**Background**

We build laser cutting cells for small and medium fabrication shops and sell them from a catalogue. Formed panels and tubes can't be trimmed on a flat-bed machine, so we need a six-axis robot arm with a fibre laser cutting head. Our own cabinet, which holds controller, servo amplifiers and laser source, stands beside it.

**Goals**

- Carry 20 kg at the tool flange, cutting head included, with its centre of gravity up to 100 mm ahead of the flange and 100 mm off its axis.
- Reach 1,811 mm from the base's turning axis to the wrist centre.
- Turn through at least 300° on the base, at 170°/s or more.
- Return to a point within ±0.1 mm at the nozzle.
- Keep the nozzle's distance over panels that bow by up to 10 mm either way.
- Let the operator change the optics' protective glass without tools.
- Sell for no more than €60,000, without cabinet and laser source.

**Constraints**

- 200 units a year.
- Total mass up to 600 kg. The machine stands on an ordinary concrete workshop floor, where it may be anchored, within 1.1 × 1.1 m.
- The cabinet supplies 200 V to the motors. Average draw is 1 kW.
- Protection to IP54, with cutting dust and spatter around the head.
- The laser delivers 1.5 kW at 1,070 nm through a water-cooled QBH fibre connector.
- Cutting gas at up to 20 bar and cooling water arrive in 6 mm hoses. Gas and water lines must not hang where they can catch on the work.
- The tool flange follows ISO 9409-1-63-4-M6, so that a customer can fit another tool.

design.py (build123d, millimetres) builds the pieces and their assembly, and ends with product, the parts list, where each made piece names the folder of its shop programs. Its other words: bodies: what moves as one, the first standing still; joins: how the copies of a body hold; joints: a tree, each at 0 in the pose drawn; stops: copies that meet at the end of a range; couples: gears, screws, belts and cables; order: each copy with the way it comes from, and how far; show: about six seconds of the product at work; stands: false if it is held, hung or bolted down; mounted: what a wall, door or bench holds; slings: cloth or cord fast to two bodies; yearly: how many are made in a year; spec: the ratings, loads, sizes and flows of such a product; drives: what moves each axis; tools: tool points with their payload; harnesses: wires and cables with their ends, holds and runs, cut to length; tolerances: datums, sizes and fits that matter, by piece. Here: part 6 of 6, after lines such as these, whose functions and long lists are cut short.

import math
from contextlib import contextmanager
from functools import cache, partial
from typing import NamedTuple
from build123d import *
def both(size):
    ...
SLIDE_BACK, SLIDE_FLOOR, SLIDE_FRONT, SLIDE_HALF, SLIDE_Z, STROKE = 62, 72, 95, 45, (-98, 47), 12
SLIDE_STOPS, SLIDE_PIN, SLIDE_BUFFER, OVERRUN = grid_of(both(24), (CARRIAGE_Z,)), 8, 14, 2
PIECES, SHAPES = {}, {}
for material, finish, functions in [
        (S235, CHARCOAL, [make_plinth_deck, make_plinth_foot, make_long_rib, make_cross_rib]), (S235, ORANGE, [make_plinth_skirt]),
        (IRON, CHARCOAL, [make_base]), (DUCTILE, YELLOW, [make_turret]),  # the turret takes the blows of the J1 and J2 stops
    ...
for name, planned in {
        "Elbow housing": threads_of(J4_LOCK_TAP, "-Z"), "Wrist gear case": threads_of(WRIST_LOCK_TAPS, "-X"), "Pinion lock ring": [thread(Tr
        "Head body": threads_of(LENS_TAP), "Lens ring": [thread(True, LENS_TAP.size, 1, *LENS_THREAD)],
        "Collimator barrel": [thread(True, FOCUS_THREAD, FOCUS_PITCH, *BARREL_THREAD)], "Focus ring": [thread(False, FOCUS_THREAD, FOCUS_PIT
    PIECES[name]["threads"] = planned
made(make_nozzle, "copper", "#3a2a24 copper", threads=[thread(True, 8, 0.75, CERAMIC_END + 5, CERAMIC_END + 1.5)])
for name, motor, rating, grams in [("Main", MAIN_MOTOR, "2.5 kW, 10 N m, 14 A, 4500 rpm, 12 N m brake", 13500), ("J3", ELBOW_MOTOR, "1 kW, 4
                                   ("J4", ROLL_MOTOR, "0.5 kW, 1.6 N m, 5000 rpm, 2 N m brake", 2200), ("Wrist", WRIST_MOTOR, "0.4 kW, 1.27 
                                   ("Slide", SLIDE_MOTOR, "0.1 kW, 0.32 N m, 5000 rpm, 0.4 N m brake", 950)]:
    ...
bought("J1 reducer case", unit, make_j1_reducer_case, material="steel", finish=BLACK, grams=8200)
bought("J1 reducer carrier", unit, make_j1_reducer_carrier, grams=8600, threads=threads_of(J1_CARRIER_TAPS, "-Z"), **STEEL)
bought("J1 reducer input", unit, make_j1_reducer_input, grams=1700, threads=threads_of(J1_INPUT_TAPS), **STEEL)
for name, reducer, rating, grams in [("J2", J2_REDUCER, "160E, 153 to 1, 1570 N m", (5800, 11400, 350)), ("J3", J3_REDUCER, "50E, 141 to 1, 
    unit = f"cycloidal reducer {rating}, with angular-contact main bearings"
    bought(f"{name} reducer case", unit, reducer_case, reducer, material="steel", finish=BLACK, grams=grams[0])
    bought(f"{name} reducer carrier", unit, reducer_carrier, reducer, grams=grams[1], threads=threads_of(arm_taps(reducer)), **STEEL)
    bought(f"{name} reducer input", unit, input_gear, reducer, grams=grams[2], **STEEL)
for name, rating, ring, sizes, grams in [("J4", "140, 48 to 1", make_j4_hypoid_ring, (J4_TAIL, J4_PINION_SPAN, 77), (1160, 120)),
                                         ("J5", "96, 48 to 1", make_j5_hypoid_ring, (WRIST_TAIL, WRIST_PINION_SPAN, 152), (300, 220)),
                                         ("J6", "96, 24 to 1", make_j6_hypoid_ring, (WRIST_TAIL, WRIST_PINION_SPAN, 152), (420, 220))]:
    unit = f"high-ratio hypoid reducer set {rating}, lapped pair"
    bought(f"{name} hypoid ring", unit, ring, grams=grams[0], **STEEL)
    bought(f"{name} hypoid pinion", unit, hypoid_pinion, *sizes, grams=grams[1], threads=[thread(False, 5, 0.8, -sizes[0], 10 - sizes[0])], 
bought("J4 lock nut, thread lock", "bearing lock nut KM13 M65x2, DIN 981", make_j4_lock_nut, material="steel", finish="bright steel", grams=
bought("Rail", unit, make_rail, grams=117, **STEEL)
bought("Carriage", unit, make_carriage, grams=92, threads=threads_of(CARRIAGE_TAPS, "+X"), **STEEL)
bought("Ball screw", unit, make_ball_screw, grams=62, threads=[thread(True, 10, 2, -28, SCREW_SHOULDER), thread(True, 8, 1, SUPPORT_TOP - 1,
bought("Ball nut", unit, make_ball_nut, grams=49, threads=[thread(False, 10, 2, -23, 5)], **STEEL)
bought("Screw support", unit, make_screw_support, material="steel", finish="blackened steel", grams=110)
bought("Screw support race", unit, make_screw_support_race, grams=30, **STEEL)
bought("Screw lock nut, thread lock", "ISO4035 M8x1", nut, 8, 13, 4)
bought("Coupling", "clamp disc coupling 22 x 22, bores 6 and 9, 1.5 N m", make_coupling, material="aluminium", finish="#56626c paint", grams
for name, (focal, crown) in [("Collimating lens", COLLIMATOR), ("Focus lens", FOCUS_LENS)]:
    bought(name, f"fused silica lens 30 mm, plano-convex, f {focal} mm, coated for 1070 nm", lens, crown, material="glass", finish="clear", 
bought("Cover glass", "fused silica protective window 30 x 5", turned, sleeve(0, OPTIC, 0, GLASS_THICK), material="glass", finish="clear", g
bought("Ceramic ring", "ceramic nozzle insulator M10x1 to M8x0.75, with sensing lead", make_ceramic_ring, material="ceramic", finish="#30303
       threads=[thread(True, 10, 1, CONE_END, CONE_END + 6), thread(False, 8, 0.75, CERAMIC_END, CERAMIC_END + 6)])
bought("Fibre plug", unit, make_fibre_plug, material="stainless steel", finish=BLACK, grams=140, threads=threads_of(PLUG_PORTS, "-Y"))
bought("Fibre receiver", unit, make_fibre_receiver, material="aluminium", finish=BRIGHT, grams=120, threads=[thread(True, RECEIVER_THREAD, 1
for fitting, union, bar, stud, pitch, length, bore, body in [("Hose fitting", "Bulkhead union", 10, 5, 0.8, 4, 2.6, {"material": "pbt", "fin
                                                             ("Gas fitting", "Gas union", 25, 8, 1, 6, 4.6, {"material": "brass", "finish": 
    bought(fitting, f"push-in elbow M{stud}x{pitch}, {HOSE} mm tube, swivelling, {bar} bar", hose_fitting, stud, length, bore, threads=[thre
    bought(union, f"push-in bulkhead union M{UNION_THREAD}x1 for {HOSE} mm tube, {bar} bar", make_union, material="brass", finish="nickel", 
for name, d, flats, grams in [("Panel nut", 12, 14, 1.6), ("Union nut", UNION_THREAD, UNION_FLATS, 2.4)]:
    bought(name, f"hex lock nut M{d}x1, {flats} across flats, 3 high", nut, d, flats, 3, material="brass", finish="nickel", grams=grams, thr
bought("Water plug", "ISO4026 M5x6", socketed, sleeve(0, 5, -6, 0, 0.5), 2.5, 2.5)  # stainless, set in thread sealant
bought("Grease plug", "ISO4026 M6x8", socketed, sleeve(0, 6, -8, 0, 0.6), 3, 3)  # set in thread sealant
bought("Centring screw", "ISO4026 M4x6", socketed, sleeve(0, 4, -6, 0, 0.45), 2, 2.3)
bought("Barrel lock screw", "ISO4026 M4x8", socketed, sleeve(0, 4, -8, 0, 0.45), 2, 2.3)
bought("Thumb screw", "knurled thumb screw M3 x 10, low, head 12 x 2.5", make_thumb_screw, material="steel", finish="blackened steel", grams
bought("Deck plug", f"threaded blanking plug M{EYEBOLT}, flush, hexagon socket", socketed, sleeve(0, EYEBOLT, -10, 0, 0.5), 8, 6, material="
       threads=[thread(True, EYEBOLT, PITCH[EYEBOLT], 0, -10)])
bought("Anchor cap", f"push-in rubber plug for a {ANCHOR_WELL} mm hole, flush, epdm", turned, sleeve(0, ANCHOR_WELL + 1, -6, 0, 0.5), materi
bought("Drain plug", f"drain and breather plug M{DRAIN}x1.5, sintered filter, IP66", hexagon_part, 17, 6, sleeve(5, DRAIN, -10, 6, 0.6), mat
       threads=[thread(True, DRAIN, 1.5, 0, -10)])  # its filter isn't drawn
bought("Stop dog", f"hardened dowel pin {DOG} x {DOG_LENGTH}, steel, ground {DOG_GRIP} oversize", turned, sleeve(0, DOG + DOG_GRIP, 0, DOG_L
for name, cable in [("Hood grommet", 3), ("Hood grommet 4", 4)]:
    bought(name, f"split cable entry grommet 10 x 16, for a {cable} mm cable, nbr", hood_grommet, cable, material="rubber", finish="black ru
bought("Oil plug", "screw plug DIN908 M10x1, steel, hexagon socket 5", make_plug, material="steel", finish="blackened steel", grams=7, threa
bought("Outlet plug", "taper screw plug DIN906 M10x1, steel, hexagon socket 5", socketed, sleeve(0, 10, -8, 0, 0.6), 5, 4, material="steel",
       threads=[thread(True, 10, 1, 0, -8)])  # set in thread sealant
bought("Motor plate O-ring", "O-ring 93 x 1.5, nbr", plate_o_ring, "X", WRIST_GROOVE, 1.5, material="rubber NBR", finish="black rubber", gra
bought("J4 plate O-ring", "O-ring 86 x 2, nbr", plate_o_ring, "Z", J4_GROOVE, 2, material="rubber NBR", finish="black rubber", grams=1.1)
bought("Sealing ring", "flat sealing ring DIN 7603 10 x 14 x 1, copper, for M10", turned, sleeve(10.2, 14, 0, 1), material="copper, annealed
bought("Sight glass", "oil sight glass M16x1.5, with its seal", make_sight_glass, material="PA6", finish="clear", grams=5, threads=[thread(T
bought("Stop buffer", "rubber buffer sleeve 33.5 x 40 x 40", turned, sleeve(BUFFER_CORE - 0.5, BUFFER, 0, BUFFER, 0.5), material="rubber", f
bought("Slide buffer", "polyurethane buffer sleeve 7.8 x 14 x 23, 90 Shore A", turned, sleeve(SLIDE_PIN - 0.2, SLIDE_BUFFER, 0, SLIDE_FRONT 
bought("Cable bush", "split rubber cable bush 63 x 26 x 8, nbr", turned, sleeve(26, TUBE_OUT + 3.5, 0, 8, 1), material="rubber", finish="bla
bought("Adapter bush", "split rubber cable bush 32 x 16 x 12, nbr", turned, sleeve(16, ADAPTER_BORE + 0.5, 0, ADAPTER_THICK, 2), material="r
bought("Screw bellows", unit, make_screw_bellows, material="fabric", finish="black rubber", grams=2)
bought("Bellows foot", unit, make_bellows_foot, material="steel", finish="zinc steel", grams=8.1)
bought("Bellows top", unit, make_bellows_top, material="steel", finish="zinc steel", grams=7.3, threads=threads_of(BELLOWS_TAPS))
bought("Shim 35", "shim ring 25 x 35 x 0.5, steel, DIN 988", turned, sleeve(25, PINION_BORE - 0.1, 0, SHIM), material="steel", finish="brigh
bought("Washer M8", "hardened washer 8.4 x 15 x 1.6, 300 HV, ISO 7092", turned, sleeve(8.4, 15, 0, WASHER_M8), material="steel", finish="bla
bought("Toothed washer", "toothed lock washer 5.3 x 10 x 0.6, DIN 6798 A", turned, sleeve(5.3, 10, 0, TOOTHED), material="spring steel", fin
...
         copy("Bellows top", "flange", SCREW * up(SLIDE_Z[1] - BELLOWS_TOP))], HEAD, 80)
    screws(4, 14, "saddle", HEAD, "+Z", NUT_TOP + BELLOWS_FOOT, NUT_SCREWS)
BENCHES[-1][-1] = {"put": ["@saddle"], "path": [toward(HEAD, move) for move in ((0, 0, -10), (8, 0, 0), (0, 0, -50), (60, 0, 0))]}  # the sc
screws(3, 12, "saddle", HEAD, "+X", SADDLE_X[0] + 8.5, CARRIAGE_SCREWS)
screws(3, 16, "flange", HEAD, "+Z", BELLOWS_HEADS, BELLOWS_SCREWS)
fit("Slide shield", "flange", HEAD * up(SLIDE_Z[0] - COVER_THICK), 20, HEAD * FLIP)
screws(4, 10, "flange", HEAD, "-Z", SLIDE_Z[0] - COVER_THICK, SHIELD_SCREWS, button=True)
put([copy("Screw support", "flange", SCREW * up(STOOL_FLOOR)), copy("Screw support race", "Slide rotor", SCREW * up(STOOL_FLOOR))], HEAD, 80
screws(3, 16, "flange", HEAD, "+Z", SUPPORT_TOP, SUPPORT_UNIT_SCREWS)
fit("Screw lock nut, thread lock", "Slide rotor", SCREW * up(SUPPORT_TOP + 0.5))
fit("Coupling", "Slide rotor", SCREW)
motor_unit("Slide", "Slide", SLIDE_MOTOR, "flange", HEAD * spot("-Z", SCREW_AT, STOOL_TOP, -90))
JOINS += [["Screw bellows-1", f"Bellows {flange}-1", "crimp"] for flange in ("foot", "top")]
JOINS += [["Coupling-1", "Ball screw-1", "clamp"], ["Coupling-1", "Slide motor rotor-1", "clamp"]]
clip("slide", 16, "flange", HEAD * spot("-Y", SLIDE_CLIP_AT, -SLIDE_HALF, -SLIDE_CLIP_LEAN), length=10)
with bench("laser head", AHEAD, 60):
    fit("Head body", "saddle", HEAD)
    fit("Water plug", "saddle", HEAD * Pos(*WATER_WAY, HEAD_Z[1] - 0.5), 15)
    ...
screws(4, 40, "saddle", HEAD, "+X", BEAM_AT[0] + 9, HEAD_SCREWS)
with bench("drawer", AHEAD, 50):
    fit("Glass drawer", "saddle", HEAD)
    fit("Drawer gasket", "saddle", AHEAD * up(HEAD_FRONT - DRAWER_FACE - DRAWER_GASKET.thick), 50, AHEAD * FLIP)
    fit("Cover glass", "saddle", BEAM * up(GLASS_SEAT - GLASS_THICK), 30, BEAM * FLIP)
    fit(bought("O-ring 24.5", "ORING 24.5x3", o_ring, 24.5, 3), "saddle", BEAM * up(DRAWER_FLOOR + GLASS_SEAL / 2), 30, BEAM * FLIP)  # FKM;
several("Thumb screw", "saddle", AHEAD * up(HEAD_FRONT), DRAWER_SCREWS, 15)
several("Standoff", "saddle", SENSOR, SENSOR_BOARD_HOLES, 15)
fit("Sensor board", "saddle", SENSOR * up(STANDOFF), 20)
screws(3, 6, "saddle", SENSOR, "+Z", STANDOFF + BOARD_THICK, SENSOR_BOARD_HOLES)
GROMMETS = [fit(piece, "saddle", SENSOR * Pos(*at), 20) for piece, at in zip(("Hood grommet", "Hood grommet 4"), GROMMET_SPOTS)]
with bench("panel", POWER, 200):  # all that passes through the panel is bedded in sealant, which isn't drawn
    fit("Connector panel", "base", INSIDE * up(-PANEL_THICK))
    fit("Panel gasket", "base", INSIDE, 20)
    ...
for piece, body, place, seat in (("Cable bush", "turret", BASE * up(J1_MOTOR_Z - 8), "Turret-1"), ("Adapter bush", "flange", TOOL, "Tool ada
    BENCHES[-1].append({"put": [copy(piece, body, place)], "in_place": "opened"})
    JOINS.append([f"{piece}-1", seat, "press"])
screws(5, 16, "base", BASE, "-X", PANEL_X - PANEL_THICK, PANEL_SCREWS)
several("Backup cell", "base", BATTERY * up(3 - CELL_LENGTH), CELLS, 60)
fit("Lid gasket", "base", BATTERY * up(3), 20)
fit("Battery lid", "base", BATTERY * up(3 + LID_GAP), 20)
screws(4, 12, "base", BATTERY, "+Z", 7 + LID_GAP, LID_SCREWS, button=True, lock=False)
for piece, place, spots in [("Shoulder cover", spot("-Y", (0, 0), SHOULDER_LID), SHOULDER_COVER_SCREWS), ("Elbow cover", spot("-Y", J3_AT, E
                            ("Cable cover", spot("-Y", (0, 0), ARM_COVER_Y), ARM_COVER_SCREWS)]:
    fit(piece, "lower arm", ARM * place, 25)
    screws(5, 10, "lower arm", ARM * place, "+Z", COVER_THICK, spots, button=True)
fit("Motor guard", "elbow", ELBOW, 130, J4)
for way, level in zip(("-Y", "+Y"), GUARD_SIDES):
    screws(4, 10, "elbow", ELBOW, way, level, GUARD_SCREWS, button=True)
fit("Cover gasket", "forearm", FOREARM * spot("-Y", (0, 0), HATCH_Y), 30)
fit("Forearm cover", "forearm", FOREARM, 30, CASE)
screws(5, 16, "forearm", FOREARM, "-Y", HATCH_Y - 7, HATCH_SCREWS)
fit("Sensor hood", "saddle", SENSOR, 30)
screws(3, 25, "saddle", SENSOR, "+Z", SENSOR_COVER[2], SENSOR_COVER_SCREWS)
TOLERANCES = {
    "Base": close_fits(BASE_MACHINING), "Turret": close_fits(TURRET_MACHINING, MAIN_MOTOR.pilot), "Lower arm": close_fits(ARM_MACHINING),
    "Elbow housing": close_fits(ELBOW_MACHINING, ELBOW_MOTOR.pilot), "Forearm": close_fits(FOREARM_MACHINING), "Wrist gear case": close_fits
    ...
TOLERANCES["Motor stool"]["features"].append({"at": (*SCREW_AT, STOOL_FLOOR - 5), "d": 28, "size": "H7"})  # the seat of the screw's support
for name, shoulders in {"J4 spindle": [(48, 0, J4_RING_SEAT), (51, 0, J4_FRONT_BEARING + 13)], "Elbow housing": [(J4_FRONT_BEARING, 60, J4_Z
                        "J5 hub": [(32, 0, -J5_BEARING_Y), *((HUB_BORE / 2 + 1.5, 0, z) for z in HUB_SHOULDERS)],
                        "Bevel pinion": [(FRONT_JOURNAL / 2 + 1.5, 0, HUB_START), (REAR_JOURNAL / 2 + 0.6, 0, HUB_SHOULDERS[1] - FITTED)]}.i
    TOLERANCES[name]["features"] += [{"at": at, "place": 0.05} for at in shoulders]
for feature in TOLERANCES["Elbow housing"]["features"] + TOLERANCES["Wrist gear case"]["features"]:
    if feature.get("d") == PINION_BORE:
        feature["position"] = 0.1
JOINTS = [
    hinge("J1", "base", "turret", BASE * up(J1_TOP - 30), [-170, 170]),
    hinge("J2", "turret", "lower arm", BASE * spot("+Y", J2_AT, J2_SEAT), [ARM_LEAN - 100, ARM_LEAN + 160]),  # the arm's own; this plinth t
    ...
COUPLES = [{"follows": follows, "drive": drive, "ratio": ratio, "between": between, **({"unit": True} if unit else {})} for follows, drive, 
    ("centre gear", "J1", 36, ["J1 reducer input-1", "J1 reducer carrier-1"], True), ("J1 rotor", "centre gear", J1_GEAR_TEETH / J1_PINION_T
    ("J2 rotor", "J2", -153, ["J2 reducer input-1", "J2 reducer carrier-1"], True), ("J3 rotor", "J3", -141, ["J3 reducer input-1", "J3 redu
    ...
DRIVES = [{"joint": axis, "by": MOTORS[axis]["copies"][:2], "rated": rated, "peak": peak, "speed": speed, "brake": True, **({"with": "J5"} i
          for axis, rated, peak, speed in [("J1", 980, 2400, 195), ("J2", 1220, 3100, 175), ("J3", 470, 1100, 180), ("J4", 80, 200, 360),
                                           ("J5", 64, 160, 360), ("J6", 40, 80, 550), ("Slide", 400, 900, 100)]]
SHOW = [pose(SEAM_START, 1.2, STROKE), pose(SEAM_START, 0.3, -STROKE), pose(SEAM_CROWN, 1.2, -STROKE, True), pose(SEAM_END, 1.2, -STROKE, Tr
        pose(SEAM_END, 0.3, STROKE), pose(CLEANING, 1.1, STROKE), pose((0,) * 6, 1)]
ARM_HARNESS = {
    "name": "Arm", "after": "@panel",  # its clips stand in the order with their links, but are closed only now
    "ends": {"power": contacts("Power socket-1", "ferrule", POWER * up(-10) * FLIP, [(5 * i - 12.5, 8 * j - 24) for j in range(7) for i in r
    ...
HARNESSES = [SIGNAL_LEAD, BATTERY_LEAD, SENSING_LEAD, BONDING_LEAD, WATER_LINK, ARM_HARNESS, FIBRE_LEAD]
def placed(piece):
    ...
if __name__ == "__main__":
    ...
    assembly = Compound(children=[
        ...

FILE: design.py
        *placed("Rail"),  # Rail
        *placed("Screw M3x12, thread lock"),  # Screw M3x12, thread lock
        *placed("Carriage"),  # Carriage
        *placed("Dowel 8x32"),  # Dowel 8x32
        *placed("Slide buffer"),  # Slide buffer
        *placed("Saddle"),  # Saddle
        *placed("Ball nut"),  # Ball nut
        *placed("Ball screw"),  # Ball screw
        *placed("Bellows foot"),  # Bellows foot

        *placed("Screw bellows"),  # Screw bellows
        *placed("Bellows top"),  # Bellows top
        *placed("Screw M3x16, thread lock"),  # Screw M3x16, thread lock
        *placed("Slide shield"),  # Slide shield
        *placed("Cover screw M4x10, thread lock"),  # Cover screw M4x10, thread lock
        *placed("Screw support"),  # Screw support
        *placed("Screw support race"),  # Screw support race
        *placed("Screw lock nut, thread lock"),  # Screw lock nut, thread lock
        *placed("Coupling"),  # Coupling
        *placed("Slide motor stator"),  # Slide motor stator
        *placed("Slide motor rotor"),  # Slide motor rotor
        *placed("Slide motor encoder"),  # Slide motor encoder
        *placed("Head body"),  # Head body
        *placed("Water plug"),  # Water plug
        *placed("Focus lens"),  # Focus lens
        *placed("Lens spacer"),  # Lens spacer
        *placed("Collimating lens"),  # Collimating lens
        *placed("Lens ring"),  # Lens ring
        *placed("Collimator barrel"),  # Collimator barrel
        *placed("O-ring 29.5"),  # O-ring 29.5
        *placed("Focus ring"),  # Focus ring
        *placed("Barrel lock screw"),  # Barrel lock screw
        *placed("Fibre receiver"),  # Fibre receiver
        *placed("Fibre plug"),  # Fibre plug
        *placed("O-ring 25"),  # O-ring 25
        *placed("Nozzle holder"),  # Nozzle holder
        *placed("Centring block"),  # Centring block
        *placed("Screw M3x14, thread lock"),  # Screw M3x14, thread lock
        *placed("Centring screw"),  # Centring screw
        *placed("Ceramic ring"),  # Ceramic ring
        *placed("Nozzle"),  # Nozzle
        *placed("Gas fitting"),  # Gas fitting
        *placed("Hose fitting"),  # Hose fitting
        *placed("Screw M4x40, thread lock"),  # Screw M4x40, thread lock
        *placed("Glass drawer"),  # Glass drawer
        *placed("Drawer gasket"),  # Drawer gasket
        *placed("Cover glass"),  # Cover glass
        *placed("O-ring 24.5"),  # O-ring 24.5
        *placed("Thumb screw"),  # Thumb screw
        *placed("Standoff"),  # Standoff
        *placed("Sensor board"),  # Sensor board
        *placed("Screw M3x6, thread lock"),  # Screw M3x6, thread lock
        *placed("Hood grommet"),  # Hood grommet
        *placed("Hood grommet 4"),  # Hood grommet 4
        *placed("Connector panel"),  # Connector panel
        *placed("Panel gasket"),  # Panel gasket
        *placed("Panel spacer"),  # Panel spacer
        *placed("Power socket"),  # Power socket
        *placed("Cover screw M4x14"),  # Cover screw M4x14
        *placed("Nut M4"),  # Nut M4
        *placed("Battery box"),  # Battery box
        *placed("Cover screw M4x12"),  # Cover screw M4x12
        *placed("Signal socket"),  # Signal socket
        *placed("Socket nut"),  # Socket nut
        *placed("Head socket"),  # Head socket
        *placed("Panel nut"),  # Panel nut
        *placed("Cover screw M5x16"),  # Cover screw M5x16
        *placed("Nut M3"),  # Nut M3
        *placed("Battery board"),  # Battery board
        *placed("Clip post"),  # Clip post
        *placed("Screw M6x90, thread lock"),  # Screw M6x90, thread lock
        *placed("Cable bush"),  # Cable bush
        *placed("Adapter bush"),  # Adapter bush
        *placed("Backup cell"),  # Backup cell
        *placed("Lid gasket"),  # Lid gasket
        *placed("Battery lid"),  # Battery lid
        *placed("Shoulder cover"),  # Shoulder cover
        *placed("Cover screw M5x10, thread lock"),  # Cover screw M5x10, thread lock
        *placed("Elbow cover"),  # Elbow cover
        *placed("Cable cover"),  # Cable cover
        *placed("Motor guard"),  # Motor guard
        *placed("Cover gasket"),  # Cover gasket
        *placed("Forearm cover"),  # Forearm cover
        *placed("Sensor hood"),  # Sensor hood
        *placed("Screw M3x25, thread lock"),  # Screw M3x25, thread lock
    ])

product = {
    "name": "Six-axis industrial robot arm with fibre laser head",
    "yearly": 200,
    "pieces": PIECES, "bodies": BODIES,
    "stands": False, "mounted": FEET,  # J2 would tip the plinth, so it is anchored; the anchors belong to the floor
    "joins": JOINS,  # pressed seals and dowels are drawn without the oversize that they are sold with
    "joints": JOINTS, "couples": COUPLES, "drives": DRIVES,
    # The stops of J1 to J3 meet 1 to 12 degrees past the controller's ranges
    "stops": [{"joint": "Slide", "at": at, "between": ["Saddle-1", "Slide buffer-1"]} for at in both(STROKE + OVERRUN)],
    "slings": [["Screw bellows-1", "saddle", "flange"]],
    "tools": [{"on": "Tool flange-1", "at": where(TOOL), "payload_kg": 20}],
    "harnesses": HARNESSES, "tolerances": TOLERANCES, "show": SHOW,
    "order": BENCHES[0],  # filling with grease and oil, and mastering the axes, are left out
    # The arm's 250 kg, with an estimate of 265 kg for the plinth and 6 kg for the head
    "spec": {"grams": 521000, "volts": 200, "watts": 1000, "ip": 54},
}
